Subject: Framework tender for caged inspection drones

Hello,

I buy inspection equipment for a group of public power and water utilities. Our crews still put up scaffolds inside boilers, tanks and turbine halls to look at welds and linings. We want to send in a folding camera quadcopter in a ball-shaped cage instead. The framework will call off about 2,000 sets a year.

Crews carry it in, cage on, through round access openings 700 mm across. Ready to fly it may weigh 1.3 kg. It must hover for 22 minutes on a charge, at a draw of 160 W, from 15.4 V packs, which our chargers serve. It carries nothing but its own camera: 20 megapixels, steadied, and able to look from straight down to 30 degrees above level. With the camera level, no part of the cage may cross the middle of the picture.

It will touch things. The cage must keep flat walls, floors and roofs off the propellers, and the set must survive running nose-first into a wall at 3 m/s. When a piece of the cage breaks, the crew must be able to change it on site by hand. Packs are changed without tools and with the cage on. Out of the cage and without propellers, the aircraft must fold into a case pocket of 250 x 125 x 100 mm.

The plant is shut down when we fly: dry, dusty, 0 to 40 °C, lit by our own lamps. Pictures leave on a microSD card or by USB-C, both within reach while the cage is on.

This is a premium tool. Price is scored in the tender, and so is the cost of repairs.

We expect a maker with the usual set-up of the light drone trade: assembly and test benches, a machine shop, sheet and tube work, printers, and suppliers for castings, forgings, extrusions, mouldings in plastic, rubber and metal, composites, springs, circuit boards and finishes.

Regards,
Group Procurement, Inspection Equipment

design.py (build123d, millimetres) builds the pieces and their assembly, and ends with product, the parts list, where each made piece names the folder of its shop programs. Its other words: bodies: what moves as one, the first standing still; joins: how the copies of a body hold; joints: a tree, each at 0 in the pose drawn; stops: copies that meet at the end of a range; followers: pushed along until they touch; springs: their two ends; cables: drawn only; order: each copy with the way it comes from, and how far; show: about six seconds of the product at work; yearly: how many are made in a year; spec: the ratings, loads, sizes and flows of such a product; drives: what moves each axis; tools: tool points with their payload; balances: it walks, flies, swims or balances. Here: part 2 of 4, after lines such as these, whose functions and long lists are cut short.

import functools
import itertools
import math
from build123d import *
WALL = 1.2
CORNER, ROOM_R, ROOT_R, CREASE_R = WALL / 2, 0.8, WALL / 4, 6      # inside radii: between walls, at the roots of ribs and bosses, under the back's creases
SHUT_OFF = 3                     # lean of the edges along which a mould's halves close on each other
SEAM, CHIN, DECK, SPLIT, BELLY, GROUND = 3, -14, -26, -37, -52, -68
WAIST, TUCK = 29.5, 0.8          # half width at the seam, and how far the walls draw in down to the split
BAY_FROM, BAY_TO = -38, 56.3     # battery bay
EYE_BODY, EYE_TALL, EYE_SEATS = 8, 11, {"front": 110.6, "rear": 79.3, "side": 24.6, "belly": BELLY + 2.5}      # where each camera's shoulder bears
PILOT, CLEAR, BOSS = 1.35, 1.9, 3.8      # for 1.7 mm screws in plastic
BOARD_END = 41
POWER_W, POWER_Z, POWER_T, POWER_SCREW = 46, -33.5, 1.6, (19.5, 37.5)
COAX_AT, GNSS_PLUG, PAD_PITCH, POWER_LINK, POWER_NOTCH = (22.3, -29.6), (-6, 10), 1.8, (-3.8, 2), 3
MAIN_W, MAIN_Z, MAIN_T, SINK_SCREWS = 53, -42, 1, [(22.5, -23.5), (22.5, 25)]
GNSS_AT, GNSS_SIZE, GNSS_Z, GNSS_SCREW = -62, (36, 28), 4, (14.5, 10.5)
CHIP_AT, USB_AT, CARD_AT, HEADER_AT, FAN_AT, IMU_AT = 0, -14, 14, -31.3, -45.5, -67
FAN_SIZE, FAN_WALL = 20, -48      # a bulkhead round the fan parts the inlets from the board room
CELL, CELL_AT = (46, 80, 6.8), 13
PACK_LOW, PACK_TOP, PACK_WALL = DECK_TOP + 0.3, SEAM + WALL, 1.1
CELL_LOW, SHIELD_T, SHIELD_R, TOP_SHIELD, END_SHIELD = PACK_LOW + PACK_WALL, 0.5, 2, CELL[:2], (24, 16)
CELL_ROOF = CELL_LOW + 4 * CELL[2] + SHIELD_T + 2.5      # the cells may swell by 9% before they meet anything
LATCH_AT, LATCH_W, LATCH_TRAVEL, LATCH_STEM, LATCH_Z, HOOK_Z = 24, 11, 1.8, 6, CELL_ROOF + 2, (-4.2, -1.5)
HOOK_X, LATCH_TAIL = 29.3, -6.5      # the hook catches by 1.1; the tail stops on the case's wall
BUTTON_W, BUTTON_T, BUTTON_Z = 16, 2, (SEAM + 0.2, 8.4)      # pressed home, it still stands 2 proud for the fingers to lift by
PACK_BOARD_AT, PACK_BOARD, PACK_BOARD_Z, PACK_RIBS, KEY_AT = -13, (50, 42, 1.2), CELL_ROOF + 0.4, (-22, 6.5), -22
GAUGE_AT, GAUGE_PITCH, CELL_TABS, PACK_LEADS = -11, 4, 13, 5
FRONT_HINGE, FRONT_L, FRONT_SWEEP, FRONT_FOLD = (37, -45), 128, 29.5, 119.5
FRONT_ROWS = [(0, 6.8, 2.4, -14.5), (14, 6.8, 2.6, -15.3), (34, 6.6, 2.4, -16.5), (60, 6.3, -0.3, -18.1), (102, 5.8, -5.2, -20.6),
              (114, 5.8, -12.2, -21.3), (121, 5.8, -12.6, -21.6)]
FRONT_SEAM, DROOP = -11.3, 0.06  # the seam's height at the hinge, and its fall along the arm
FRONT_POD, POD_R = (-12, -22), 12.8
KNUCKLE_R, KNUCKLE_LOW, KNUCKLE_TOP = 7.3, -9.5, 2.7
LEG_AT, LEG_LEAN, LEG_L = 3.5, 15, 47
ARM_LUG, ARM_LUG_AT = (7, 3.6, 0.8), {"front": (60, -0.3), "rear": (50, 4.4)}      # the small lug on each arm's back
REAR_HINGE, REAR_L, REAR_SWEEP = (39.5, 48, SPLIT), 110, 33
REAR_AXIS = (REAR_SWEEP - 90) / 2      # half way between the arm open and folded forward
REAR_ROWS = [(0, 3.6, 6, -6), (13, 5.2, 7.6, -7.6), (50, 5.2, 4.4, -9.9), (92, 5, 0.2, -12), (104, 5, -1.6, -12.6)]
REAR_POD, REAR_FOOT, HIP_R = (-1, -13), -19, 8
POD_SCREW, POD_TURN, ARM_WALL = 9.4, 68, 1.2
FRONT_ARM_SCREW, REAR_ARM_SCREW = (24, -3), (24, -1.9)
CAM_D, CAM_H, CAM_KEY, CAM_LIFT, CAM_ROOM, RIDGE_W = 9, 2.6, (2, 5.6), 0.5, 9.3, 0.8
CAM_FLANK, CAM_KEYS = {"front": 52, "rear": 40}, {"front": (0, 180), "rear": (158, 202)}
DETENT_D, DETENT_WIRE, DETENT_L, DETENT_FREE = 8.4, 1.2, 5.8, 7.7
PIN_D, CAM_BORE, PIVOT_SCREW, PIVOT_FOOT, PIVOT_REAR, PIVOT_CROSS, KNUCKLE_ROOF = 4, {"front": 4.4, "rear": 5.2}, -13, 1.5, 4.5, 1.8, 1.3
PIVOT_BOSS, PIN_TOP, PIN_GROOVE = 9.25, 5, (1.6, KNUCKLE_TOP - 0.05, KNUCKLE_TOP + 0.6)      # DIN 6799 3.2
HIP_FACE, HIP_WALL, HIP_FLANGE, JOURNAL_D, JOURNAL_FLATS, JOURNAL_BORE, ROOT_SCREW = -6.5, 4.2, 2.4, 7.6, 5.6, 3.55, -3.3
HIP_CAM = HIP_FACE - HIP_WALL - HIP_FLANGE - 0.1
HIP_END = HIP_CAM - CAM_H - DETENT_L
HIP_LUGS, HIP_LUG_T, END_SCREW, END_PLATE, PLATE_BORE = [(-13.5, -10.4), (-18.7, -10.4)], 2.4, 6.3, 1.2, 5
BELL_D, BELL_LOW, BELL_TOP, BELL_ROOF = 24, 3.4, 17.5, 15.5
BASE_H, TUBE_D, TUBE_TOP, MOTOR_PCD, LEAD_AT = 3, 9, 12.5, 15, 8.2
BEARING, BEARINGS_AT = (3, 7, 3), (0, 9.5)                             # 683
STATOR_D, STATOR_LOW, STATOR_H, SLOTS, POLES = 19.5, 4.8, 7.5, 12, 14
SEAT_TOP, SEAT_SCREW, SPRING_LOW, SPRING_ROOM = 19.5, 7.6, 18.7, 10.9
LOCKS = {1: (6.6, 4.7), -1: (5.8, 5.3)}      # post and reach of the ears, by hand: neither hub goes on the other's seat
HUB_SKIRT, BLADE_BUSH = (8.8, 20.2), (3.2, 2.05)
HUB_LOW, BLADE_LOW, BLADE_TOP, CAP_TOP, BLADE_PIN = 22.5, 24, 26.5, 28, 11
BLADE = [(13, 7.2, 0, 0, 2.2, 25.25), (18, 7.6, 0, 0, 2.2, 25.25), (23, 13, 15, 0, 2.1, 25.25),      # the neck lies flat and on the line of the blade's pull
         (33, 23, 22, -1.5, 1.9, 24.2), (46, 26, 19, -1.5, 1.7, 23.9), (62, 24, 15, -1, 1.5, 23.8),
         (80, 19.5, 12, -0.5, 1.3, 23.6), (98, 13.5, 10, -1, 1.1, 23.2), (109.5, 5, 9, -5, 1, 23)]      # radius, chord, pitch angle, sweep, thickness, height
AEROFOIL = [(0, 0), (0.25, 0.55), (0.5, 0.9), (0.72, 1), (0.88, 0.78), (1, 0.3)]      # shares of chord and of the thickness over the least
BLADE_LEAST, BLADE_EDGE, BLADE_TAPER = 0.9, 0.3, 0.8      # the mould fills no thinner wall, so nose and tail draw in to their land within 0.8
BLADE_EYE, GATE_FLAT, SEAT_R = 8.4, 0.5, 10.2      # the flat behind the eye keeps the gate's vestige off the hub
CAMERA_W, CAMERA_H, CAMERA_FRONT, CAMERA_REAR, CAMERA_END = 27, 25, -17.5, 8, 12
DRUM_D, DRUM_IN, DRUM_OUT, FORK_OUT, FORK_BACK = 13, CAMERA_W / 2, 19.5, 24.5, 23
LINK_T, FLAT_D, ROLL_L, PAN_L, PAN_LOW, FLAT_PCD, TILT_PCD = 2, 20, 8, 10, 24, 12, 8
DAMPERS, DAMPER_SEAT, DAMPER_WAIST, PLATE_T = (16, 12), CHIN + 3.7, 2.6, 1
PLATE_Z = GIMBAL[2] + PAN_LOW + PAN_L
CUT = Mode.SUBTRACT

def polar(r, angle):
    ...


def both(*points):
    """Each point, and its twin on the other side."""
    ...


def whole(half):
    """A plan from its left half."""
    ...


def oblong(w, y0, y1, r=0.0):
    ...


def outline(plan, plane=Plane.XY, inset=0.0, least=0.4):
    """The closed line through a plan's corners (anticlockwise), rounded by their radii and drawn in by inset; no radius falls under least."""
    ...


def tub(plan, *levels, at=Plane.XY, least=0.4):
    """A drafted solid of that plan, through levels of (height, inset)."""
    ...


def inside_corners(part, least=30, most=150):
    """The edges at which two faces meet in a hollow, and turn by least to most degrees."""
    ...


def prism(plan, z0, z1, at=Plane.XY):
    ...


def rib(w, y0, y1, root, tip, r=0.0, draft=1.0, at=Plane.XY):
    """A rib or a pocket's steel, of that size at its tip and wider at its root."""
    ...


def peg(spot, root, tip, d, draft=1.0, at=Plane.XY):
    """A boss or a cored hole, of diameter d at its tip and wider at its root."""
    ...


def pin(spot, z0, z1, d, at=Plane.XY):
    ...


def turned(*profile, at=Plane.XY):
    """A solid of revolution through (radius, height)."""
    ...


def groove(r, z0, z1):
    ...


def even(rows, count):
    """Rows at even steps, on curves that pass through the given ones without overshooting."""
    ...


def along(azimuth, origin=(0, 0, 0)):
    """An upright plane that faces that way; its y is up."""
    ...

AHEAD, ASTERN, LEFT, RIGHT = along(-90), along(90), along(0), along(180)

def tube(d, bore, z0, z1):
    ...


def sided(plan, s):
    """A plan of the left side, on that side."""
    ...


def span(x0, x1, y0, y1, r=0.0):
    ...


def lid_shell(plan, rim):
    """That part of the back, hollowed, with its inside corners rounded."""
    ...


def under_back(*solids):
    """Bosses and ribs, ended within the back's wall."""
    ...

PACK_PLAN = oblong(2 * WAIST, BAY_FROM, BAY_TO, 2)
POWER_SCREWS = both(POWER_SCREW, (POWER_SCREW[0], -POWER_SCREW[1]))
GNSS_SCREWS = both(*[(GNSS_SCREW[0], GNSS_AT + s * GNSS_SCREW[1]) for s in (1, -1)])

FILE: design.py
def board(w, length, thick, holes=(), r=2.0):
    with BuildPart() as part:
        with BuildSketch():
            RectangleRounded(w, length, r)
            if holes:
                with Locations(*holes):
                    Circle(1, mode=CUT)
        extrude(amount=thick)
    return part.part


def make_power_board():
    with BuildPart() as part:
        add(board(POWER_W, 2 * BOARD_END, POWER_T, POWER_SCREWS))
        add([pin((x, HEADER_AT), 0, POWER_T, 1.7) for x, _ in BLADES], mode=CUT)
        add([pin(p, 0, POWER_T, 2 * POWER_NOTCH) for p in both(*[(POWER_W / 2, y) for _, y in SINK_SCREWS])], mode=CUT)      # round the main board's posts
    return part.part


def make_main_board():
    return board(MAIN_W, 2 * BOARD_END, MAIN_T, both(*SINK_SCREWS))


def make_satellite_board():
    return board(*GNSS_SIZE, 1, [(x, y - GNSS_AT) for x, y in GNSS_SCREWS])


def make_battery_board():
    return board(*PACK_BOARD)


LAMP_BOARD, LAMP_LEAD_AT = (6, 8.6, 0.8), (1.1, -2.4)


def make_lamp_board():
    return board(*LAMP_BOARD, r=1)


def block(w, length, z0, z1, r=0.0):
    with BuildPart() as part:
        add(prism(oblong(w, -length / 2, length / 2, r), z0, z1))
    return part.part


def vision_camera(d, nose, high):
    """It looks along +z; its shoulder is at z = 0."""
    with BuildPart() as part:
        add(prism(oblong(EYE_BODY, -high / 2, high / 2, 0.8), -4.5, 0))
        add(turned((0, 0), (d / 2, 0), (d / 2, nose), (d / 2 - 0.7, nose), (d / 4, nose - 0.8), (0, nose - 0.4)))
    return part.part


def make_ranger():
    with BuildPart() as part:
        add(prism(oblong(11, -3, 3, 0.5), -2.5, 0))
        add(prism(oblong(9, -2, 2, 1), 0, 1.6))
        add([pin(p, 1.3, 2, 2.6) for p in both((2.3, 0))], mode=CUT)
    return part.part


def make_fan():
    with BuildPart() as part:
        add(prism(oblong(FAN_SIZE, -FAN_SIZE / 2, FAN_SIZE / 2, 1.5), -3, 3))
        add(pin((0, 0), -3, 3, 18.6), mode=CUT)
        add([pin(p, -3, 3, 1.8) for p in both((8, 8), (8, -8))], mode=CUT)
        add(pin((0, 0), -3, 2.5, 9))
        add([Rot(0, 0, 120 * k) * prism(oblong(1, 4, 9.7), -3, -2.2) for k in range(3)])
        add([Rot(0, 0, 360 / 7 * k) * Pos(0, 0, 0.3) * Rot(0, 40, 0) * prism(oblong(4.4, 3.5, 8.7), -0.25, 0.25) for k in range(7)])
    return part.part


HEADER_TOP, BLADES = PACK_LOW - 0.2, [(x, 0) for x in (-7.5, -4.5, -1.5, 1.5, 4.5, 7.5)]


def make_battery_header():
    with BuildPart() as part:
        add(prism(oblong(21, -3, 3, 0.5), POWER_Z + POWER_T, HEADER_TOP))
        add([prism(oblong(0.6, -1.8, 1.8), HEADER_TOP, HEADER_TOP + 6, Plane((*p, 0))) for p in BLADES])
    return part.part


def make_battery_socket():
    with BuildPart() as part:
        add(prism(oblong(20, -2.8, 2.8, 0.5), PACK_LOW, PACK_LOW + PACK_WALL))
        add(prism(oblong(22, -3.4, 3.4, 0.5), PACK_LOW + PACK_WALL, PACK_LOW + 9))
        add([prism(oblong(0.64, -2, 2), PACK_LOW, HEADER_TOP + 6.3, Plane((*p, 0))) for p in BLADES], mode=CUT)
    return part.part


# ---------------------------------------------------------------- battery

CASE_PLAN = oblong(2 * (WAIST - WALL - 0.35), BAY_FROM + 0.1, BAY_TO - 0.1, 2)
STEM_Z = CELL_ROOF, CELL_ROOF + 4      # the latch's stem, under a rib of the lid
LEG_X = 25.3, 26.6      # the latch's leg, between the cells and the wall


def case_room(wall=PACK_WALL):
    return tub(CASE_PLAN, (PACK_LOW + wall, wall + 0.58), (PACK_TOP + 1, wall - 0.04), least=ROOM_R)


def case_notches(grown=0.0):
    return [rib(6, LATCH_AT - LATCH_W / 2 - 0.2 - grown, LATCH_AT + LATCH_W / 2 + 0.2 + grown, PACK_TOP + 2, HOOK_Z[0] - 0.4 - grown, draft=SHUT_OFF, at=Plane((s * 29, 0, 0))) for s in (1, -1)]


def case_rib(section, at):
    """A rib of that section in the plane, 0.9 thick at its top and drafted down to the floor."""
    top, root = PACK_BOARD_Z + 2, PACK_LOW
    flanks = [(0.45, top), (-0.45, top), (-0.45 - (top - root) / 100, root), (0.45 + (top - root) / 100, root)]
    return prism(section, -1, 1, at) & prism(flanks, -50, 50, Plane(at.origin, x_dir=at.z_dir, z_dir=-at.x_dir))


def make_battery_case():
    """The board lies on its ribs, so that all leads are soldered from above before the lid goes on."""
    root, edge, inner, step = PACK_LOW + 0.6, PACK_BOARD[0] / 2, CELL[0] / 2 + 0.6, BAY_FROM + 2.5
    front_rib = [(BAY_FROM + 1.2, root), (HEADER_AT + 0.3, root), (HEADER_AT, PACK_BOARD_Z), (step, PACK_BOARD_Z), (step - 0.05, PACK_TOP), (BAY_FROM + 0.6, PACK_TOP)]
    side_rib = [(inner - 0.3, root), (WAIST - 2.7, root), (WAIST - 2.1, PACK_TOP), (edge + 1.35, PACK_TOP), (edge + 1.3, PACK_BOARD_Z + 1), (edge + 0.15, PACK_BOARD_Z + 1),
                (edge + 0.14, PACK_BOARD_Z), (inner, PACK_BOARD_Z)]
    with BuildPart() as part:
        add(tub(CASE_PLAN, (PACK_LOW, 0.6), (SEAM + 0.5, 0)))
        fillet(part.edges().group_by(Axis.Z)[0], PACK_WALL)
        add(prism(PACK_PLAN, SEAM, PACK_TOP))
        add(case_room(), mode=CUT)
        fillet(inside_corners(part.part).filter_by_position(Axis.Z, PACK_LOW, CELL_LOW + 1), CORNER)
        add([case_rib(front_rib, LEFT.offset(s * 16.2)) for s in (1, -1)])      # two ribs carry the board's front edge
        add([case_rib(side_rib, at.offset(y * at.z_dir.Y)) for at in (AHEAD, ASTERN) for y in PACK_RIBS])      # four stepped ribs carry its sides
        fillet(inside_corners(part.part).filter_by_position(Axis.Z, PACK_LOW, 0), ROOT_R)
        add(case_notches(), mode=CUT)
        add(prism(oblong(20.1, HEADER_AT - 2.85, HEADER_AT + 2.85, 0.5), PACK_LOW - 1, PACK_LOW + 2), mode=CUT)
    return part.part


def lid_notches(grown=0.0):
    return [rib(4.5, LATCH_AT - BUTTON_W / 2 - 0.2 - grown, LATCH_AT + BUTTON_W / 2 + 0.2 + grown, PACK_TOP - 2, PACK_TOP + 2.1 + grown, at=Plane((s * 29.5, 0, 0))) for s in (1, -1)]


def make_battery_lid():
    with BuildPart() as part:
        add(lid_shell(PACK_PLAN, PACK_TOP))
        top = PACK_BOARD_Z + PACK_BOARD[2]      # a cross rib under the cage's pad and two posts hold the board down
        add(under_back(rib(PACK_BOARD[0] - 1, PACK_RIBS[1] - 0.45, PACK_RIBS[1] + 0.45, 17, top), *[rib(0.9, HEADER_AT - 2.5, HEADER_AT, 17, top, at=Plane((s * 22.5, 0, 0))) for s in (1, -1)]))
        add(under_back(*[rib(13, LATCH_AT + y - 0.5, LATCH_AT + y + 0.5, 15, CELL_ROOF, at=Plane((s * (LATCH_STEM + 7.5), 0, 0))) for s in (1, -1) for y in (-3.6, 3.6)]))
        add(under_back(*[rib(7, LATCH_AT - 0.5, LATCH_AT + 0.5, 15, STEM_Z[1] + 0.15, at=Plane((s * (LATCH_STEM + 2.5), 0, 0))) for s in (1, -1)]))
        fillet(inside_corners(part.part), ROOT_R)
        for y in (BAY_FROM + 2, BAY_TO - 2):      # tongues that locate it in the case
            for y0, y1, low in ((y - 0.6, y + 0.6, PACK_TOP - 1.5), (*sorted((y, y + math.copysign(1.2, y))), PACK_TOP)):
                add(under_back(*[rib(8, y0, y1, 17, low, draft=0.5, at=Plane((s * 9, 0, 0))) for s in (1, -1)]))
        add(lid_notches(), mode=CUT)
        add(pin((0, KEY_AT), 10, 20, 9.3), mode=CUT)
        add([pin((GAUGE_PITCH * (k - 1.5), GAUGE_AT), 10, 20, 1.4) for k in range(4)], mode=CUT)
    return part.part


def make_battery_latch():
    """Button, leg, hook and stem; its own z lies across them, fore and aft.
    The button is wider than the leg's notch and rides on the case's rim over its whole travel, while the lid's rib holds the stem down."""
    low, top, pad = PACK_TOP + 0.03, PACK_TOP + 1.9, WAIST + LATCH_TRAVEL - 0.05
    leg = [(LEG_X[0], LATCH_TAIL, 0), (LEG_X[1], LATCH_TAIL, 0), (LEG_X[1], HOOK_Z[0], 0), (27.9, HOOK_Z[0], 0),
           (HOOK_X, HOOK_Z[1] - 0.6, 0), (HOOK_X, HOOK_Z[1], 0), (LEG_X[1], HOOK_Z[1], 0), (LEG_X[1], top + 0.9, 0), (LEG_X[0], top + 0.9, 0)]
    button = [(LEG_X[0] + 0.4, low, 0), (pad, low, 0), (pad, BUTTON_Z[0], 0), (pad + BUTTON_T - 0.6, BUTTON_Z[0], 0), (pad + BUTTON_T - 0.6, BUTTON_Z[1] - 2.2, 0),
              (pad + BUTTON_T, BUTTON_Z[1] - 1.6, 0), (pad + BUTTON_T, BUTTON_Z[1], 0.5), (pad, BUTTON_Z[1], 0), (pad, top, 0), (LEG_X[0] + 0.4, top, 0)]
    stem = [(LATCH_STEM, STEM_Z[0]), (LEG_X[0] - 0.5, STEM_Z[0]), (LEG_X[0] + 0.2, top - 0.6), (LEG_X[1] - 0.2, top - 0.6), (LEG_X[1] - 0.2, top + 1.1), (LATCH_STEM + 9, STEM_Z[1]), (LATCH_STEM, STEM_Z[1])]
    with BuildPart() as part:
        add([tub(section, (-w / 2, w / 200), (0, 0), (w / 2, w / 200)) for section, w in ((leg, LATCH_W), (button, BUTTON_W))])
        add(prism(stem, -2.8, 2.8))
        add(pin((0, LATCH_Z), LATCH_STEM - 3, LATCH_STEM + 1, 2.4, Plane((0, 0, 0), x_dir=(0, 0, -1), z_dir=(1, 0, 0))))
    return part.part


def make_top_shield():
    """Insulates the cells from the board and the latches."""
    return block(*TOP_SHIELD, 0, SHIELD_T, SHIELD_R)


def make_end_shield():
    """Insulates the cells from the socket."""
    return block(*END_SHIELD, 0, SHIELD_T, SHIELD_R)


def make_power_key():
    low = PACK_BOARD_Z + PACK_BOARD[2]
    with BuildPart() as part:
        add(turned((4.6, low), (5.9, low), (5.9, 14.6), (4.5, 14.6), (4.5, 16.2), (0, 16.5), (0, low + 2.3), (1.5, low + 2.3), (1.7, 14), (3.6, 14), (4.6, 12.5)))
    return part.part


# ---------------------------------------------------------------- arms

def front(s):
    """The open front arm's place on that side: x runs along it."""
    return Pos(s * FRONT_HINGE[0], FRONT_HINGE[1], 0) * Rot(0, 0, -FRONT_SWEEP if s > 0 else 180 + FRONT_SWEEP)


def rear(s):
    return Pos(s * REAR_HINGE[0], *REAR_HINGE[1:]) * Rot(0, 0, REAR_SWEEP if s > 0 else 180 - REAR_SWEEP)


def beam(rows, seam, side, wall=0.0):
    """An arm's upper (side 1) or lower half, running on past its seam; with wall, the room in it."""
    sections = []
    for x, half, top, bottom in even(rows, 15):
        z, past = seam - DROOP * x, 1 + wall
        high = ((top - z) if side > 0 else (z - bottom)) - wall
        r = min(3.6 - wall, 0.75 * (high + 0.6))
        foot, crest = half - wall + 0.05 * past, half - wall - 0.05 * high
        plan = [(foot, -past, 0), (crest, high, r), (-crest, high, r), (-foot, -past, 0)]
        sections.append(outline(plan, Plane((x, 0, z), x_dir=(0, side, 0), z_dir=(1, 0, 0))))
    return Solid.make_loft(sections)


def pod(length, seam, ends, side, wall=0.0):
    """The motor pod's upper or lower half, likewise."""
    z, r = seam - DROOP * length, POD_R - wall
    end = ends[side < 0] - side * wall * (1.25 if side > 0 else 1)
    edge = 0.5 if side > 0 else 1.2
    past = z - side * (2 + wall)
    return turned((0, past), (r + 0.07, past), (r - 0.03 * abs(end - z), end - side * edge), (r - edge - 0.2, end), (0, end), at=Plane((length, 0, 0)))


def below(line):
    """All that lies under a line of (x, z)."""
    return prism([(line[0][0], -60), (line[-1][0], -60), *reversed(line)], -90, 90, AHEAD)


FRONT_RIM = [(-40, KNUCKLE_LOW), (8.6, KNUCKLE_LOW), (12, FRONT_SEAM - DROOP * 12), (180, FRONT_SEAM - DROOP * 180)]
COVER_RIM = [(-40, FRONT_SEAM + DROOP * 40), FRONT_RIM[-1]]
REAR_RIM = [(-40, DROOP * 40), (180, -DROOP * 180)]
MOTOR_SCREWS = [polar(MOTOR_PCD / 2, a) for a in (0, 120, 240)]
KEY_WAY = FRONT_SWEEP + (180 - FRONT_FOLD) / 2      # the cam's keys, from the arm's line
HIP_ON_ARM = along(REAR_AXIS - REAR_SWEEP)


def arm_screws(length, first):
    """Where an arm's cover is screwed on."""
    x, y = polar(POD_SCREW, POD_TURN)
    return [first, (length + x, y), (length + x, -y)]


def screw_seat(seam, spot):
    """The height at which the head of a cover's screw bears."""
    return round(seam - DROOP * spot[0] - ARM_WALL, 1)


def wall_bosses(length, first, seam, side, d, rooms):
    """Screw bosses that are joined to the wall beside them, and run on past the seam."""
    bosses = []
    for p, turn, room in zip(arm_screws(length, first), (180, POD_TURN - 90, -POD_TURN - 90), (rooms[0], rooms[1], rooms[1])):
        z = seam - DROOP * p[0]
        bosses.append(Pos(*p, 0) * Rot(0, 0, turn) * rib(d, -d / 2, 8, z + side * 16, z - side * 0.8, d / 2 - 0.3) & room)
    return bosses


def motor_deck(length, top):
    holes = [pin((length + x, y), top - 2, top + 1, 2.2) for x, y in MOTOR_SCREWS]
    return [*holes, pin((length, 0), top - 2, top + 1, 7), pin((length - LEAD_AT, 0), top - 2, top + 1, 4.4)]


def arm_lug(end):
    (length, w, high), (x, top) = ARM_LUG, ARM_LUG_AT[end]
    return tub(oblong(length, -w / 2, w / 2, 1.2), (top - 0.8, 0), (top + high, 0.6), at=Plane((x, 0, 0)))


def cam_room(root, tip, at):
    """The bore for cam and spring, with two keyways."""
    return [peg((0, 0), root, tip, CAM_ROOM - 0.15, 0.7, at), rib(2 * CAM_KEY[1] + 0.2, -CAM_KEY[0] / 2 - 0.02, CAM_KEY[0] / 2 + 0.02, root, tip, draft=0.6, at=at)]


def front_room(wall=ARM_WALL):
    rows = [(x, half, top - 0.4 * (x > 100), bottom) for x, half, top, bottom in FRONT_ROWS]
    return [beam(rows, FRONT_SEAM, 1, wall) - peg((0, 0), 6, -16, 2 * (KNUCKLE_R - 0.9 + wall)), pod(FRONT_L, FRONT_SEAM, FRONT_POD, 1, wall)]


def pilots(length, first, seam):
    return [peg(p, screw_seat(seam, p), screw_seat(seam, p) + 5.7, PILOT - 0.1, 0.5) for p in arm_screws(length, first)]


@functools.cache
def make_front_arm_left():
    """Knuckle, beam and motor pod, open below. Its inside is."""
    with BuildPart() as part:
        add(beam(FRONT_ROWS, FRONT_SEAM, 1))
        add([pod(FRONT_L, FRONT_SEAM, FRONT_POD, 1), arm_lug("front")])
        add(turned((0, KNUCKLE_LOW - 1), (KNUCKLE_R, KNUCKLE_LOW - 1), (KNUCKLE_R - 0.3, KNUCKLE_TOP - 0.5), (KNUCKLE_R - 0.8, KNUCKLE_TOP), (0, KNUCKLE_TOP)))
        add(pin((FRONT_L, 0), FRONT_POD[0], 5, BELL_D + 1.6), mode=CUT)
        add(front_room(), mode=CUT)
        add(wall_bosses(FRONT_L, FRONT_ARM_SCREW, FRONT_SEAM, 1, BOSS, front_room(0.8)))
        add(below(FRONT_RIM), mode=CUT)
        add(pilots(FRONT_L, FRONT_ARM_SCREW, FRONT_SEAM) + motor_deck(FRONT_L, FRONT_POD[0]), mode=CUT)
        add(cam_room(KNUCKLE_LOW - 1, KNUCKLE_ROOF, Plane.XY.rotated((0, 0, KEY_WAY))), mode=CUT)
        add(pin((0, 0), 0, 4, PIN_D + 0.15), mode=CUT)
    return part.part


def mirrored(piece):
    with BuildPart() as part:
        add(piece)
        mirror(about=Plane.XZ, mode=Mode.REPLACE)
    return part.part


def make_front_arm_right():
    return mirrored(make_front_arm_left())


def counterbores(length, first, seam):
    return [h for p in arm_screws(length, first) for z in [screw_seat(seam, p)] for h in (peg(p, z - 14, z, 3.4), pin(p, z, z + 3, CLEAR))]


LEG_TOP, LEG_FOOT, LEG_WALL, NOTCH_LOW = (12.4, 9), (9.6, 7), 1.25, -7.8
LEG_FLARE, FLARE_H = (15.6, 12), 4      # the leg blends into its pod on a welded land 1.7 wide
LEG_PLACE = Pos(FRONT_L + LEG_AT, 0, FRONT_POD[1]) * Rot(0, LEG_LEAN, 0)
LEG_SEAT = Plane(Rot(0, -LEG_LEAN, 0))      # the pod's underside, as the leg sees it


def front_cover_room(wall=1.1):
    return [beam([(10, *FRONT_ROWS[1][1:]), *FRONT_ROWS[2:]], FRONT_SEAM, -1, wall), pod(FRONT_L, FRONT_SEAM, FRONT_POD, -1, wall)]


@functools.cache
def make_front_cover_left():
    """Closes the arm from below; the leg plugs into its pod."""
    rows = [(12.3, *FRONT_ROWS[1][1:]), *FRONT_ROWS[2:]]
    with BuildPart() as part:
        add(beam(rows, FRONT_SEAM, -1))
        add(pod(FRONT_L, FRONT_SEAM, FRONT_POD, -1))
        add(front_cover_room(), mode=CUT)
        add(wall_bosses(FRONT_L, FRONT_ARM_SCREW, FRONT_SEAM, -1, 5.4, front_cover_room(0.8)))
        add(below(COVER_RIM), mode=Mode.INTERSECT)
        add(counterbores(FRONT_L, FRONT_ARM_SCREW, FRONT_SEAM), mode=CUT)
        add(LEG_PLACE * prism(oblong(LEG_TOP[0] - 0.4, -LEG_TOP[1] / 2 + 0.24, LEG_TOP[1] / 2 - 0.24, 2.3), -3, 3.2), mode=CUT)
    return part.part


def make_front_cover_right():
    return mirrored(make_front_cover_left())


def leg_body(wall=0.0):
    (a, b), (c, d) = LEG_TOP, LEG_FOOT
    return Solid.make_loft([outline(oblong(w, -h / 2, h / 2, 2.6), Plane.XY.offset(z), wall) for w, h, z in ((c, d, wall * 1.5 - LEG_L), (a + 0.3, b + 0.2, 5 + wall))])


def leg_flare():
    return Solid.make_loft([outline(oblong(w, -h / 2, h / 2, r), Plane(Pos(0, 0, z) * LEG_SEAT.location), inset)
                            for (w, h), r, z, inset in ((LEG_TOP, 2.6, -FLARE_H, 0.3), (LEG_FLARE, 4, -0.6, 0.05), (LEG_FLARE, 4, 0, 0))], ruled=True)


def leg_notch():
    return rib(5, -2.55, 2.55, 6, NOTCH_LOW, 0.5, at=Plane((LEG_TOP[0] / 2, 0, 0)))


def make_leg():
    """Hollow for the antenna, with a notch for the lamp's lens. Its own z runs along it."""
    ground = LEG_SEAT
    with BuildPart() as part:
        add(leg_body())
        add(prism(oblong(30, -10, 10), 0, 20, ground), mode=CUT)
        add(leg_flare())
        add(leg_body(0.35) & prism(oblong(30, -10, 10), -0.5, 1.1, ground))
        add(leg_body(LEG_WALL), mode=CUT)
        add(prism(oblong(30, -10, 10), GROUND - FRONT_POD[1] - 10, GROUND - FRONT_POD[1], ground), mode=CUT)
        add(leg_notch(), mode=CUT)
    return part.part


def make_leg_lens():
    """A cup that shines along its own +z."""
    with BuildPart() as part:
        add(tub(oblong(5, -4.5, 4.5, 1.5), (0, 0), (2.6, 0.05), (3.8, 0.9)))
        add(tub(oblong(5, -4.5, 4.5, 1.5), (-1, 1), (2.5, 1.15)), mode=CUT)
    return part.part


def make_round_lens():
    with BuildPart() as part:
        add(turned((2, -2), (4, -2), (4, 0), (3, 0), (3, 1.2), (2.4, 1.6), (0, 1.6), (0, 0.4), (2, 0.4)))
    return part.part


def hip_dome(wall=0.0):
    r = HIP_R - wall
    return turned((0, 0 if not wall else -0.5), (r, 0 if not wall else -0.5), (r, 3 - wall * 0.4), (r - 2.5, 6.2 - wall), (0, 7 - wall), at=HIP_ON_ARM)


def root_socket():
    """The rear pivot's flatted end is pressed in here: the same taper, 0.03 tight."""
    at, half = HIP_ON_ARM, JOURNAL_FLATS / 2 - 0.085
    return peg((0, 0), -30, 1, JOURNAL_D - 0.24, 0.5, at) & rib(12, -half, half, -30, 1, draft=0.55, at=at)


def rear_room(side, wall=ARM_WALL):
    rows = [(wall + 1, *REAR_ROWS[0][1:]), *REAR_ROWS[1:]]
    return [beam(rows, 0, side, wall), pod(REAR_L, 0, REAR_POD, side, wall), hip_dome(wall)]


ROOT_SPOT = polar(ROOT_SCREW, REAR_AXIS - REAR_SWEEP)
ROOT_HEAD, ROOT_SCREW_L = 6.4, 4.5      # flat tips, which stand in the pivot's cross hole


@functools.cache
def make_rear_arm_left():
    """The arm's upper half, with the root that takes the pivot."""
    with BuildPart() as part:
        add(beam(REAR_ROWS, 0, 1))
        add([pod(REAR_L, 0, REAR_POD, 1), arm_lug("rear")])
        add(hip_dome())
        add(pin((REAR_L, 0), REAR_POD[0], 9, BELL_D + 1.6), mode=CUT)
        add(rear_room(1), mode=CUT)
        add(wall_bosses(REAR_L, REAR_ARM_SCREW, 0, 1, BOSS, rear_room(1, 0.8)))
        add(below(REAR_RIM), mode=CUT)
        add(turned((0, HIP_FACE + 0.2), (HIP_R + 0.1, HIP_FACE + 0.2), (HIP_R + 0.1, 0.05), (0, 0.3), at=HIP_ON_ARM))
        add(root_socket(), mode=CUT)
        add(pilots(REAR_L, REAR_ARM_SCREW, 0) + motor_deck(REAR_L, REAR_POD[0]), mode=CUT)
        add([h for s in (1, -1) for h in (peg(ROOT_SPOT, s * 10, s * ROOT_HEAD, 3.4), pin(ROOT_SPOT, 0, s * 7, PILOT))], mode=CUT)
    return part.part


def make_rear_arm_right():
    return mirrored(make_rear_arm_left())

def rear_foot(wall=0.0):
    return turned((0, REAR_FOOT + wall), (5.6 - wall, REAR_FOOT + wall), (7.2 - wall, REAR_POD[1] + 0.4 + wall * 1.5), (0, REAR_POD[1] + 0.4 + wall * 1.5), at=Plane((REAR_L, 0, 0)))


@functools.cache
def make_rear_cover_left():
    """The arm's lower half, with the foot that holds the lamp."""
    with BuildPart() as part:
        add(beam(REAR_ROWS, 0, -1))
        add(pod(REAR_L, 0, REAR_POD, -1))
        add([hip_dome(), rear_foot()])
        add([*rear_room(-1), rear_foot(ARM_WALL)], mode=CUT)
        add(wall_bosses(REAR_L, REAR_ARM_SCREW, 0, -1, 5.4, rear_room(-1, 0.8)))
        add(below(REAR_RIM), mode=Mode.INTERSECT)
        add(pin((0, 0), -12, 0.45, 2 * HIP_R + 0.5, HIP_ON_ARM), mode=CUT)
        add(counterbores(REAR_L, REAR_ARM_SCREW, 0), mode=CUT)
        add(pin((REAR_L, 0), REAR_FOOT - 1, REAR_FOOT + 2, 6.1), mode=CUT)
    return part.part


def make_rear_cover_right():
    return mirrored(make_rear_cover_left())


# ---------------------------------------------------------------- folding hinges

def ridge(end, length, at, deeper=0.0):
    """A detent's ridge along x on the plane's face, or the steel of its groove, which is deeper so that the flanks bear."""
    def half(z):
        return RIDGE_W / 2 + (CAM_LIFT + 0.1 - z) / math.tan(math.radians(CAM_FLANK[end])), z, 0

    return prism(whole([half(-0.2), half(CAM_LIFT + 0.1 + deeper)]), -length / 2, length / 2, Plane(at.origin, x_dir=at.y_dir, z_dir=at.x_dir))


def cam_plan(end, z0, z1):
    return pin((0, 0), z0, z1, CAM_D) + [Rot(0, 0, a) * prism(span(0, CAM_KEY[1], -CAM_KEY[0] / 2, CAM_KEY[0] / 2, 0.3), z0, z1) for a in CAM_KEYS[end]]


def cam(end, *grooves):
    """Slides on two keys; its grooves snap on the pivot's ridge with the arm open and folded."""
    with BuildPart() as part:
        add(cam_plan(end, 0, CAM_H))
        add([ridge(end, 14, Plane.XY.offset(-0.1).rotated((0, 0, a)), 0.13) for a in grooves], mode=CUT)
        add(pin((0, 0), -1, CAM_H + 1, CAM_BORE[end]), mode=CUT)
    return part.part


def make_front_cam():
    return cam("front", -(180 - FRONT_FOLD) / 2, (180 - FRONT_FOLD) / 2)


def make_rear_cam():
    return cam("rear", 90)


FRONT_CAM = KNUCKLE_ROOF - DETENT_L - CAM_H


def front_pivot(s):
    """A clip on its pin takes the detent spring's thrust and the rotor's lift."""
    face = FRONT_CAM - 0.1
    with BuildPart() as part:
        add(prism([(-5.6, PIVOT_REAR, 3), (-5.6, -5, 3), (-s * 1.5 - 3.2, PIVOT_SCREW - 3, 2.5), (-s * 1.5 + 3.2, PIVOT_SCREW - 3, 2.5), (5.6, -5, 3), (5.6, PIVOT_REAR, 3)], CHIN - PIVOT_FOOT, CHIN))
        add(peg((0, 0), CHIN - 0.5, face, PIVOT_BOSS, 0.5))
        add(ridge("front", CAM_D - 0.8, Plane.XY.offset(face)))
        add(peg((0, 0), face - 0.5, PIN_TOP, PIN_D, 0.5))
        add(groove(*PIN_GROOVE), mode=CUT)
        add(peg((0, 0), CHIN - 2, face - 2, 5.6), mode=CUT)
        add(pin((-s * 1.5, PIVOT_SCREW), CHIN - 2, CHIN + 1, 2.4), mode=CUT)
    return part.part


def make_front_pivot_left():
    return front_pivot(1)


def make_front_pivot_right():
    return front_pivot(-1)


STOP_LUG = 2.4, 6.5      # the rear pivot's stop lug: width and reach


def barrel_bore():
    """Journal and cam bore, and the half turn of room in which the pivot's lug swings."""
    seat, out = HIP_FACE - HIP_WALL, HIP_END - 20
    half = STOP_LUG[0] / 2
    swing = peg((0, 0), out, seat, 2 * STOP_LUG[1] + 0.3, 0.5, LEFT) & rib(20, -10, half, out, seat, draft=0.5, at=LEFT)
    return [peg((0, 0), seat - 1, HIP_FACE + 0.5, JOURNAL_D + 0.08, 0.5, LEFT), peg((0, 0), out, seat, CAM_ROOM - 0.1, 0.5, LEFT), swing]


def barrel_steel():
    """The bore with its two keyways, both on the side away from the lug's room, and the end screws' holes."""
    keyways = [rib(CAM_KEY[0] + 0.04, 0, CAM_KEY[1] + 0.1, HIP_END - 20, HIP_CAM + 0.4, draft=0.5, at=Plane(LEFT.location * Rot(0, 0, a - 180))) for a in CAM_KEYS["rear"]]
    return [*barrel_bore(), *keyways, *[pin(p, HIP_END - 20, HIP_END + 5.5, PILOT, LEFT) for p in END_SCREWS]]


END_SCREWS = [polar(END_SCREW, a) for a in (33, 147)]


def make_hinge_barrel():
    """The rear hinge's housing, which stands out of the fuselage as its hip."""
    with BuildPart() as part:
        add(turned((0, HIP_END), (HIP_R, HIP_END), (HIP_R, HIP_FACE - 0.5), (HIP_R - 0.5, HIP_FACE), (0, HIP_FACE), at=LEFT))
        (x0, y), (x1, _) = HIP_LUGS
        add(prism([(x1 - 2.1, y - 2.3, 1.5), (x0 + 2.3, y - 2.3, 1.5), (x0 + 2.3, -7), (x1 - 2.1, -7)], -HIP_LUG_T / 2, HIP_LUG_T / 2))
        add([pin(p, -2, 2, CLEAR) for p in HIP_LUGS], mode=CUT)
        add(barrel_steel(), mode=CUT)
    return part.part


SPIGOT_END = HIP_END - END_PLATE - 0.2


def pivot_bore():
    return peg((0, 0), 0, SPIGOT_END - 1, JOURNAL_BORE, 0.5)


def make_rear_pivot():
    """Hollow for the wires. It runs in the barrel's wall and, by the spigot that carries the cam, in the end plate: two bearings 14 apart for the rotor's 0.4 N m.
    Its own z runs outward along the hinge, and its lug points to +x."""
    seat = HIP_FACE - HIP_WALL
    face = seat - HIP_FLANGE
    with BuildPart() as part:
        add([pin((0, 0), face, seat, CAM_D), peg((0, 0), face, SPIGOT_END, PLATE_BORE - 0.13, 0.5)])
        add(prism([(0, -STOP_LUG[0] / 2), (STOP_LUG[1] - 0.15, -STOP_LUG[0] / 2), (STOP_LUG[1] - 0.15, STOP_LUG[0] / 2), (0, STOP_LUG[0] / 2)], face, seat))
        add(ridge("rear", CAM_D - 0.8, Plane((0, 0, face), x_dir=(1, 0, 0), z_dir=(0, 0, -1))))
        add(turned((0, seat), (JOURNAL_D / 2, seat), (JOURNAL_D / 2 - 0.09, -0.7), (JOURNAL_D / 2 - 0.45, -0.3), (0, -0.3)))
        add([prism([(s * JOURNAL_FLATS / 2, HIP_FACE + 0.2), (s * 4, HIP_FACE + 0.2), (s * 4, 0), (s * (JOURNAL_FLATS / 2 - 0.06), 0)][::s], -4, 4, LEFT) for s in (1, -1)], mode=CUT)
        add(pivot_bore(), mode=CUT)
        add(pin((0, ROOT_SCREW), -4, 4, PIVOT_CROSS, AHEAD), mode=CUT)
    return part.part


def hinge_plate_blank(bore):
    with BuildSketch() as blank:
        Circle(HIP_R + 0.5)
        Circle(bore / 2, mode=CUT)
        with Locations(*END_SCREWS):
            Circle(CLEAR / 2, mode=CUT)
    return blank.sketch


def make_hinge_plate():
    """Closes the barrel and takes the spring's thrust; its reamed bore is the pivot's inner bearing."""
    with BuildPart() as part:
        extrude(hinge_plate_blank(PLATE_BORE), amount=END_PLATE)
    return part.part


def coil(d, wire, length):
    return tube(d, d - 2 * wire, 0, length)


def make_detent_spring():
    return coil(DETENT_D, DETENT_WIRE, DETENT_L)


PROP_SPRING, LATCH_SPRING = (10.6, 0.8, BLADE_LOW - SPRING_LOW), (4, 0.4, 2 * LATCH_STEM)
PROP_FREE, LATCH_FREE = 10, 15      # 9 N on a hub, 2 N on the latches


def make_propeller_spring():
    return coil(*PROP_SPRING)


def make_latch_spring():
    return coil(*LATCH_SPRING)


# ---------------------------------------------------------------- motors and propellers

SHAFT_LOW, SHAFT_TOP, CLIP_Z, SHIM_T = -1.7, BELL_TOP + 3, -0.8, 0.2
VENT_ANGLES = 35, 145, 215, 325
VENTS = [polar(8.2, a) for a in VENT_ANGLES]
SEAT_SCREWS = [polar(SEAT_SCREW, a) for a in (90, 270)]
BELL_R, BELL_WALL, BELL_BORE, VENT_D, LEAD_D = BELL_D / 2, 0.8, 2.98, 4.5, 4
BASE_PROFILE = [(TUBE_D / 2 - 0.3, TUBE_TOP), (TUBE_D / 2 - 0.02, TUBE_TOP - 0.3), (TUBE_D / 2 - 0.02, STATOR_LOW), (5.2, STATOR_LOW), (5.2, BASE_H),
                (BELL_R - 2, BASE_H), (BELL_R, BASE_H - 1.1), (BELL_R, 0.3), (BELL_R - 0.3, 0)]
RING_SEAT = (BEARING[1] - 0.012) / 2      # a light press on the outer ring
BASE_SEAT = [(RING_SEAT + 0.3, 0), (RING_SEAT, 0.3), (RING_SEAT, BEARING[2]), (3, BEARING[2])]      # from either end
BELL_PROFILE = [(BELL_R, BELL_LOW), (BELL_R, BELL_TOP - 1.5), (BELL_R - 1.5, BELL_TOP)]
BELL_INSIDE = [(BELL_R - BELL_WALL, BELL_LOW), (BELL_R - BELL_WALL, BELL_ROOF), (BELL_BORE / 2, BELL_ROOF)]
SHAFT_LOWER = [(1.3, SHAFT_LOW), (1.5, SHAFT_LOW + 0.2), (1.5, TUBE_TOP), (2.1, TUBE_TOP), (2.1, BELL_ROOF)]
SHAFT_UPPER = [(1.2, SHAFT_TOP), (1.5, SHAFT_TOP - 0.3), (1.5, BELL_ROOF)]
CLIP_GROOVE = 1.15, CLIP_Z - 0.05, CLIP_Z + 0.6      # DIN 6799 2.3


def make_motor_base():
    """Its tube carries the stator outside and the two bearings inside. Its bevelled rim lets 64 mm2 of air in under the bell, as much as the bell's vents let out."""
    with BuildPart() as part:
        add(turned(*BASE_PROFILE, *BASE_SEAT, *[(r, TUBE_TOP - z) for r, z in reversed(BASE_SEAT)]))
        add([pin(p, 0, BASE_H, 2) for p in MOTOR_SCREWS], mode=CUT)
        add(pin((-LEAD_AT, 0), 0, BASE_H, LEAD_D), mode=CUT)
    return part.part


def make_motor_bell():
    """A steel cup that closes the magnets' field."""
    with BuildPart() as part:
        add(turned(*BELL_PROFILE, (BELL_BORE / 2, BELL_TOP), *reversed(BELL_INSIDE)))
        add([pin(p, BELL_ROOF, BELL_TOP, VENT_D) for p in VENTS] + [pin(p, BELL_ROOF, BELL_TOP, 2) for p in SEAT_SCREWS], mode=CUT)
    return part.part


def make_motor_shaft():
    """Its collar stands on the upper bearing and carries the bell."""
    with BuildPart() as part:
        add(turned((0, SHAFT_LOW), *SHAFT_LOWER, *reversed(SHAFT_UPPER), (0, SHAFT_TOP)))
        add(groove(*CLIP_GROOVE), mode=CUT)
    return part.part


def make_stator():
    top = STATOR_LOW + STATOR_H
    with BuildPart() as part:
        add(pin((0, 0), STATOR_LOW, top, STATOR_D))
        add(pin((0, 0), STATOR_LOW, top, STATOR_D - 1.6), mode=CUT)
        add([Rot(0, 0, 360 / SLOTS * (k + 0.5)) * prism(oblong(1.2, 8, 11), STATOR_LOW, top) for k in range(SLOTS)], mode=CUT)
        add(pin((0, 0), STATOR_LOW, top, 11.6))
        add([Rot(0, 0, 360 / SLOTS * k) * prism(oblong(2.7, STATOR_LOW - 1.1, top + 1.1, 1), 5.6, 9.1, AHEAD) for k in range(SLOTS)])
        add(pin((0, 0), STATOR_LOW, top, TUBE_D), mode=CUT)
    return part.part


def make_magnet_ring():
    low, top = STATOR_LOW - 0.3, STATOR_LOW + STATOR_H + 0.3
    with BuildPart() as part:
        add(tube(BELL_D - 1.66, STATOR_D + 0.5, low, top))
        add([Rot(0, 0, 360 / POLES * k) * prism(oblong(0.7, 9, 10.8), low, top) for k in range(POLES)], mode=CUT)
    return part.part


EAR_W, EAR_R, EAR_Z = 2.6, max(reach for _, reach in LOCKS.values()), BLADE_TOP - 0.4
POST_D = max(post for post, _ in LOCKS.values())


def seat_steel(hand):
    """What forms the underside of the two ears, through the seat's floor. Its three free sides lean as shut-offs."""
    post, reach = LOCKS[hand]
    half, root = EAR_W / 2 + 0.1, BELL_TOP - 1
    lean = (EAR_Z - root) * math.tan(math.radians(SHUT_OFF))
    return [Solid.make_loft([outline(sided(span(post / 2 - 0.45 - draft, reach + 0.1 + grown, -half - grown, half + grown), s), Plane.XY.offset(z))
                             for z, draft, grown in ((root, 0.1, lean), (EAR_Z, 0, 0))]) for s in (1, -1)]


def propeller_seat(hand):
    """Screwed on the bell, and notched over its vents. The hub goes over the ears, is turned a quarter, and the spring lifts it against them."""
    post, reach = LOCKS[hand]
    with BuildPart() as part:
        add(turned((0, BELL_TOP), (SEAT_R, BELL_TOP), (SEAT_R, BELL_TOP + 0.7), (SEAT_R - 0.6, SEAT_TOP), (SPRING_ROOM / 2, SEAT_TOP), (SPRING_ROOM / 2, SPRING_LOW),
                   (post / 2, SPRING_LOW), (post / 2 - 0.1, CAP_TOP + 0.3), (0, CAP_TOP + 0.3)))
        add(prism(oblong(2 * reach, -EAR_W / 2, EAR_W / 2, 0.5), EAR_Z, CAP_TOP + 0.2))
        add([*seat_steel(hand), peg((0, 0), BELL_TOP - 1, BLADE_TOP, 3.02, 0.5)], mode=CUT)
        add([pin(p, BELL_TOP, SEAT_TOP, 2.2) for p in SEAT_SCREWS], mode=CUT)
        add([Rot(0, 0, a - 90) * prism(oblong(VENT_D + 0.2, SPRING_ROOM / 2 + 0.9, SEAT_R + 4, 2), BELL_TOP - 1, SEAT_TOP + 1) for a in VENT_ANGLES], mode=CUT)
    return part.part


def make_propeller_seat_ccw():
    return propeller_seat(1)


def make_propeller_seat_cw():
    return propeller_seat(-1)


HUB_PLAN = whole([(3, -7.9, 8), (BLADE_PIN + 4.2, -3.8, 3), (BLADE_PIN + 4.2, 3.8, 3), (3, 7.9, 8)])
BLADE_PINS = both((BLADE_PIN, 0))


def hub_bore(hand):
    """The bore, 0.1 clear on the post's taper, and the slot through which the ears come in."""
    post, reach = LOCKS[hand]
    return [peg((0, 0), HUB_SKIRT[1] - 1, BLADE_TOP + 0.5, post - 0.07, 0.6), rib(EAR_W + 0.4, -reach - 0.15, reach + 0.15, HUB_SKIRT[1] - 1, BLADE_TOP + 0.5, 0.4, 0.6)]


def propeller_hub(hand):
    """Its skirt runs down the post inside the spring, and keeps it from rocking."""
    reach = LOCKS[hand][1]
    with BuildPart() as part:
        add(prism(HUB_PLAN, HUB_LOW, BLADE_LOW))
        add(pin((0, 0), BLADE_LOW, BLADE_TOP, 13.2))
        add(pin((0, 0), HUB_LOW, BLADE_LOW, SPRING_ROOM), mode=CUT)
        add(peg((0, 0), BLADE_LOW, HUB_SKIRT[1], HUB_SKIRT[0] - 0.1, 0.6))
        add(prism(oblong(2 * reach + 0.3, -EAR_W / 2 - 0.1, EAR_W / 2 + 0.1), EAR_Z, CAP_TOP), mode=CUT)      # the ears click in here
        add(hub_bore(hand), mode=CUT)
        add([pin(p, HUB_LOW, BLADE_LOW, 2.05) for p in BLADE_PINS], mode=CUT)
    return part.part


def make_propeller_hub_ccw():
    return propeller_hub(1)


def make_propeller_hub_cw():
    return propeller_hub(-1)


def make_propeller_cap():
    """Each window ends in the face that an ear drives. Turned over, it serves the other hand."""
    window = [(-EAR_W / 2 - 0.3, -EAR_W / 2 - 0.05), (EAR_R + 0.25, -EAR_W / 2 - 0.05), (EAR_R + 0.25, 1.8), (4.2, 4.2), (1.8, EAR_R + 0.3), (-EAR_W / 2 - 0.3, EAR_R + 0.3)]
    half = (CAP_TOP - BLADE_TOP) / 2
    with BuildPart() as part:
        add(prism(HUB_PLAN, -half, half))
        add([pin((0, 0), -1, 1, POST_D + 0.3), *[Rot(0, 0, a) * prism(window, -1, 1) for a in (0, 180)]], mode=CUT)
        add([pin(p, -1, 1, 2.05) for p in BLADE_PINS], mode=CUT)
    return part.part


def blade_lines():
    """For each station, the points of the camber line from trailing to leading edge, with the thickness there."""
    for r, chord, angle, sweep, thick, height in even(BLADE, 25):
        c, s = polar(1, angle)
        body = [((u - 0.5) * (1 - 2 * BLADE_TAPER / chord), BLADE_LEAST + (thick - BLADE_LEAST) * t) for u, t in AEROFOIL]
        yield [(Vector(r - BLADE_PIN, sweep + chord * u * c, height + chord * (u * s + 0.05 * min(angle / 15, 1) * (1 - 4 * u * u) - 0.03 * min(angle / 15, 1))), t)
               for u, t in ((-0.5, BLADE_EDGE), *body, (0.5, BLADE_EDGE))]


def blade_face(points):
    """One face of a section: the tail's bevel, the camber, and the nose's round."""
    camber = Edge.make_spline(points[1:-1])
    return [Edge.make_line(*points[:2]), camber, Edge.make_tangent_arc(points[-2], camber % 1, points[-1])]


@functools.cache
def make_blade_ccw():
    """Its own origin is on its pivot: a bush 0.2 longer than its eye, which takes the rivet's squeeze."""
    sections = []
    for line in blade_lines():
        top, low = ([p + Vector(0, 0, s * t / 2) for p, t in line] for s in (1, -1))
        sections.append(Wire([*blade_face(top), Edge.make_line(top[-1], low[-1]), *blade_face(low)[::-1], Edge.make_line(low[0], top[0])]))
    with BuildPart() as part:
        add(Solid.make_loft(sections))
        add(pin((0, 0), BLADE_LOW + 0.1, BLADE_TOP - 0.1, BLADE_EYE))
        add(prism(span(-BLADE_EYE, GATE_FLAT - BLADE_EYE / 2, -BLADE_EYE / 2, BLADE_EYE / 2), BLADE_LOW, BLADE_TOP), mode=CUT)
        add(pin((0, 0), BLADE_LOW, BLADE_TOP, BLADE_BUSH[0] + 0.12), mode=CUT)
    return part.part


def make_blade_cw():
    return mirrored(make_blade_ccw())


# ---------------------------------------------------------------- gimbal

FLAT_SCREWS = [polar(FLAT_PCD / 2, a) for a in (30, 150, 270)]
TILT_SCREWS = [polar(TILT_PCD / 2, a) for a in (90, 270)]
ROLL_LOW, LINK_W, LINK_BEND, FLEX_HOLE, FLEX_D = FORK_BACK + LINK_T, 12, 2, 13.5, 3


def motor_half(d, z0, z1, spots=(), face=0.0, hole=2.0, depth=0.0, spigot=0.0):
    """One half of a hollow direct-drive motor, tapped in the face at that end."""
    with BuildPart() as part:
        add(turned((1.5, z0), (d / 2 - 0.3, z0), (d / 2, z0 + 0.3), (d / 2, z1 - 0.3), (d / 2 - 0.3, z1), (1.5, z1)))
        if spigot:
            add(pin((0, 0), z0 - 1.6, z0, spigot) - pin((0, 0), z0 - 2, z1, 3))
        for p in spots:
            add(pin(p, face - depth, face + depth, hole), mode=CUT)
    return part.part


MOTOR_HALVES = {"Pan rotor": (FLAT_D, PAN_LOW, PAN_LOW + 4.8, FLAT_SCREWS, PAN_LOW, 2, 3),
                "Pan stator": (FLAT_D, PAN_LOW + 5, PAN_LOW + PAN_L, FLAT_SCREWS, PAN_LOW + PAN_L, 2, 3.8),
                "Roll rotor": (FLAT_D, ROLL_LOW, ROLL_LOW + 4, FLAT_SCREWS, ROLL_LOW, 2, 3),
                "Roll stator": (FLAT_D, ROLL_LOW + 4.2, ROLL_LOW + ROLL_L, FLAT_SCREWS, ROLL_LOW + ROLL_L, 2, 3),
                "Tilt rotor": (DRUM_D, DRUM_IN, DRUM_IN + 2.7, (), 0, 0, 0, 7.96),
                "Tilt stator": (DRUM_D, DRUM_IN + 2.9, DRUM_OUT, TILT_SCREWS, DRUM_OUT, 1.6, 2.6)}


def countersink(spot, face, way, at):
    """For an ISO 10642 M2 head, flush in the face; way points out of it."""
    return turned((0, face + way), (2.25, face + way), (2.25, face), (1.1, face - way * 1.15), (1.1, face - way * 3), (0, face - way * 3), at=at.shift_origin(at.from_local_coords((*spot, 0))))


def make_damper_plate():
    with BuildPart() as part:
        with BuildSketch():
            RectangleRounded(2 * DAMPERS[0] + 9, 2 * DAMPERS[1] + 9, 4.5)
            with GridLocations(2 * DAMPERS[0], 2 * DAMPERS[1], 2, 2):
                Circle(1.8, mode=CUT)
            with Locations(*FLAT_SCREWS):
                Circle(1.1, mode=CUT)
            Circle(FLEX_D / 2, mode=CUT)
            with GridLocations(29, 1, 2, 1):
                SlotOverall(13, 5, rotation=90, mode=CUT)
        extrude(amount=PLATE_T)
    return part.part


def make_damper():
    """Silicone of Shore 25 A with a button at each end. Its waist tunes the gimbal to about 40 Hz, well under the rotors' 96 Hz."""
    h, waist = PLATE_Z - DAMPER_SEAT, DAMPER_WAIST / 2
    with BuildPart() as part:
        add(turned((0, -WALL - 1.6), (1.4, -WALL - 1.6), (2.4, -WALL - 0.5), (2.4, -WALL), (1.8, -WALL), (1.8, 0), (2.9, 0), (2.9, 0.6), (waist, 1.1), (waist, h - 1.1), (2.9, h - 0.6), (2.9, h),
                   (1.8, h), (1.8, h + PLATE_T), (2.4, h + PLATE_T), (2.4, h + PLATE_T + 0.5), (1.4, h + PLATE_T + 1.6), (0, h + PLATE_T + 1.6)))
    return part.part


def make_pan_link():
    """A bent strip from the pan motor back and down to the roll motor.."""
    y0, z0 = ROLL_LOW + ROLL_L, PAN_LOW - LINK_T
    with BuildPart() as part:
        add(pin((0, 0), z0, PAN_LOW, FLAT_D))
        add(pin((0, 0), y0, y0 + LINK_T, FLAT_D, ASTERN))
        add(prism([(0, z0), (y0, z0, LINK_BEND), (y0, 0), (y0 + LINK_T, 0), (y0 + LINK_T, PAN_LOW, LINK_BEND + LINK_T), (0, PAN_LOW)], -LINK_W / 2, LINK_W / 2, LEFT))
        add([pin((0, 0), z0, PAN_LOW, FLEX_D), *[pin((0, z), y0, y0 + LINK_T, FLEX_D, ASTERN) for z in (0, FLEX_HOLE)]], mode=CUT)
        add([countersink(p, z0, -1, Plane.XY) for p in FLAT_SCREWS] + [countersink(p, y0 + LINK_T, 1, ASTERN) for p in FLAT_SCREWS], mode=CUT)
    return part.part


def fork_casting():
    inner, outer = DRUM_OUT + 1, FORK_OUT - 1
    plan = [(outer, 0, 0), (outer, ROLL_LOW - 0.1, 12), (-outer, ROLL_LOW - 0.1, 12), (-outer, 0, 0), (-inner, 0, 0), (-inner, FORK_BACK + 0.1, 10), (inner, FORK_BACK + 0.1, 10), (inner, 0, 0)]
    with BuildPart() as part:
        add(tub(plan, (-4.5, 0.2), (0, 0), (4.5, 0.2)))
        add(pin((0, 0), FORK_BACK, ROLL_LOW, FLAT_D - 1, ASTERN))
        for at in (LEFT, RIGHT):
            add(turned((0, DRUM_OUT), (DRUM_D / 2, DRUM_OUT), (DRUM_D / 2, FORK_OUT - 1.2), (DRUM_D / 2 - 1, FORK_OUT - 0.3), (0, FORK_OUT), at=at))
    return part.part


def fork_counterbores():
    return [peg(p, 36, DRUM_OUT + 2, 3.4, 2, LEFT) for p in TILT_SCREWS]


def make_fork():
    """From the roll motor forward to the two drums."""
    with BuildPart() as part:
        add(fork_casting())
        add([pin((0, 0), 15, 30, FLEX_D, LEFT), pin((0, 0), 15, 30, 2.98, RIGHT), pin((0, 0), 20, 28, FLEX_D, ASTERN)], mode=CUT)
        add([*fork_counterbores(), *[pin(p, 15, 30, 1.8, LEFT) for p in TILT_SCREWS]], mode=CUT)
        add([countersink(p, FORK_BACK, -1, ASTERN) for p in FLAT_SCREWS], mode=CUT)
    return part.part


CAMERA_PLAN = oblong(CAMERA_W, -CAMERA_H / 2, CAMERA_H / 2, 5)
CAMERA_SCREWS = [(10.3, 9.3), (-10.3, -9.3)]
CAMERA_BORE, CAMERA_SEAT = 3.9, CAMERA_REAR + 1.8      # DIN 974 counterbores for M1.6, open to the back's corners
WINDOW_PLAN = oblong(23, -10, 10, 4)


def camera_room(wall=1.3):
    return tub(CAMERA_PLAN, (-CAMERA_REAR - 1, wall - 0.1), (-CAMERA_FRONT - 1.2 - wall, wall + 0.85), at=AHEAD)


def camera_casting():
    nose = -CAMERA_FRONT
    with BuildPart() as part:
        add(tub(CAMERA_PLAN, (-CAMERA_REAR, 0), (nose - 0.7, 0.5), (nose, 1.1), at=AHEAD))
        add(camera_room(), mode=CUT)
        add([peg(p, nose - 2, -CAMERA_REAR, 3.6, 2, AHEAD) & tub(CAMERA_PLAN, (-CAMERA_REAR - 1, 0.5), (nose, 1.1), at=AHEAD) for p in CAMERA_SCREWS])
        add([prism(WINDOW_PLAN, nose - 1, nose + 1, AHEAD), pin((0, 0), 10, nose, 15.1, AHEAD)], mode=CUT)
    return part.part


def make_camera_case():
    """A cup, open astern."""
    with BuildPart() as part:
        add(camera_casting())
        add(pin((0, 0), -20, 20, 8, LEFT), mode=CUT)
        add([h for p in CAMERA_SCREWS for h in (pin(p, -CAMERA_REAR, -CAMERA_REAR + 3.5, 1.6, AHEAD), pin(p, -CAMERA_REAR, -CAMERA_REAR + 5, 1.25, AHEAD))], mode=CUT)
    return part.part


def camera_back_room(wall=1.3):
    return tub(CAMERA_PLAN, (CAMERA_REAR - 1, wall - 0.1), (CAMERA_REAR + 1.4, wall + 0.1), (CAMERA_END - wall, wall + 1.3), at=ASTERN)


def camera_back_bores(grown=0.0):
    """Each counterbore runs out through its corner, which so keeps no thin lip."""
    d, seat = CAMERA_BORE + 2 * grown, CAMERA_SEAT - grown
    return [rib(d, -d / 2, 2 * d, CAMERA_END + 1, seat, d / 2 - 0.05, 3, Plane(ASTERN.location * Pos(-x, z) * Rot(0, 0, math.degrees(math.atan2(z, -x)) - 90))) for x, z in CAMERA_SCREWS]


def camera_back_casting():
    with BuildPart() as part:
        add(tub(CAMERA_PLAN, (CAMERA_REAR, 0), (CAMERA_REAR + 2, 0.1), (CAMERA_END, 1.8), at=ASTERN))
        add(camera_back_room() - [peg((-x, z), CAMERA_END, CAMERA_REAR - 2, CAMERA_BORE + 1.1, 3, ASTERN) for x, z in CAMERA_SCREWS], mode=CUT)
        add(camera_back_bores(), mode=CUT)
    return part.part


def make_camera_back():
    with BuildPart() as part:
        add(camera_back_casting())
        add([pin((-x, z), CAMERA_REAR, CAMERA_END, 1.8, ASTERN) for x, z in CAMERA_SCREWS], mode=CUT)
    return part.part


def make_camera_module():
    """Lens and one-inch sensor."""
    nose = -CAMERA_FRONT
    with BuildPart() as part:
        add(turned((0, -4), (9, -4), (9, nose - 2.5), (7.5, nose - 2.5), (7.5, nose - 1.3), (6, nose - 1.3), (5, nose - 2.6), (0, nose - 1.8), at=AHEAD))
        add(prism(oblong(18, -8.5, 8.5, 3), -CAMERA_REAR - 1, -4, AHEAD))
    return part.part


def make_camera_glass():
    with BuildPart() as part:
        add(Solid.extrude(Face(outline(WINDOW_PLAN, AHEAD.offset(-CAMERA_FRONT - 1), 0.06)), AHEAD.z_dir * 0.8))
    return part.part


DRUM_END = DRUM_OUT - 0.2
DRUM_SPIGOT = [(3.7, DRUM_IN - 1.6), (3.98, DRUM_IN - 1.3), (3.98, DRUM_IN), (DRUM_D / 2, DRUM_IN)]
DRUM_PROFILE = [(DRUM_D / 2 - 0.3, DRUM_END), (DRUM_D / 2, DRUM_END - 0.3)]
DRUM_SEAT = [(RING_SEAT + 0.3, DRUM_END), (RING_SEAT, DRUM_END - 0.3), (RING_SEAT, DRUM_END - 3.2), (2.5, DRUM_END - 3.2)]


def make_idler_drum():
    """Holds the bearing opposite the tilt motor."""
    with BuildPart() as part:
        add(turned(*DRUM_SPIGOT, *reversed(DRUM_PROFILE), *DRUM_SEAT, (DRUM_SEAT[-1][0], DRUM_SPIGOT[0][1])))
    return part.part


# ---------------------------------------------------------------- standard parts

def screw(d, length, head, high, pointed=False):
    """A pan head screw with a cross recess."""
    tip = (0.09 * d, 0.8 * d) if pointed else (0.38 * d, 0.12 * d)
    with BuildPart() as part:
        add(turned((0, -length), (tip[0], -length), (d / 2, tip[1] - length), (d / 2, 0), (head / 2, 0), (head / 2, 0.55 * high), (0.33 * head, high), (0, high)))
        add([prism(oblong(w, -h / 2, h / 2), high / 2, high) for w, h in ((0.55 * head, 0.4), (0.4, 0.55 * head))], mode=CUT)
    return part.part
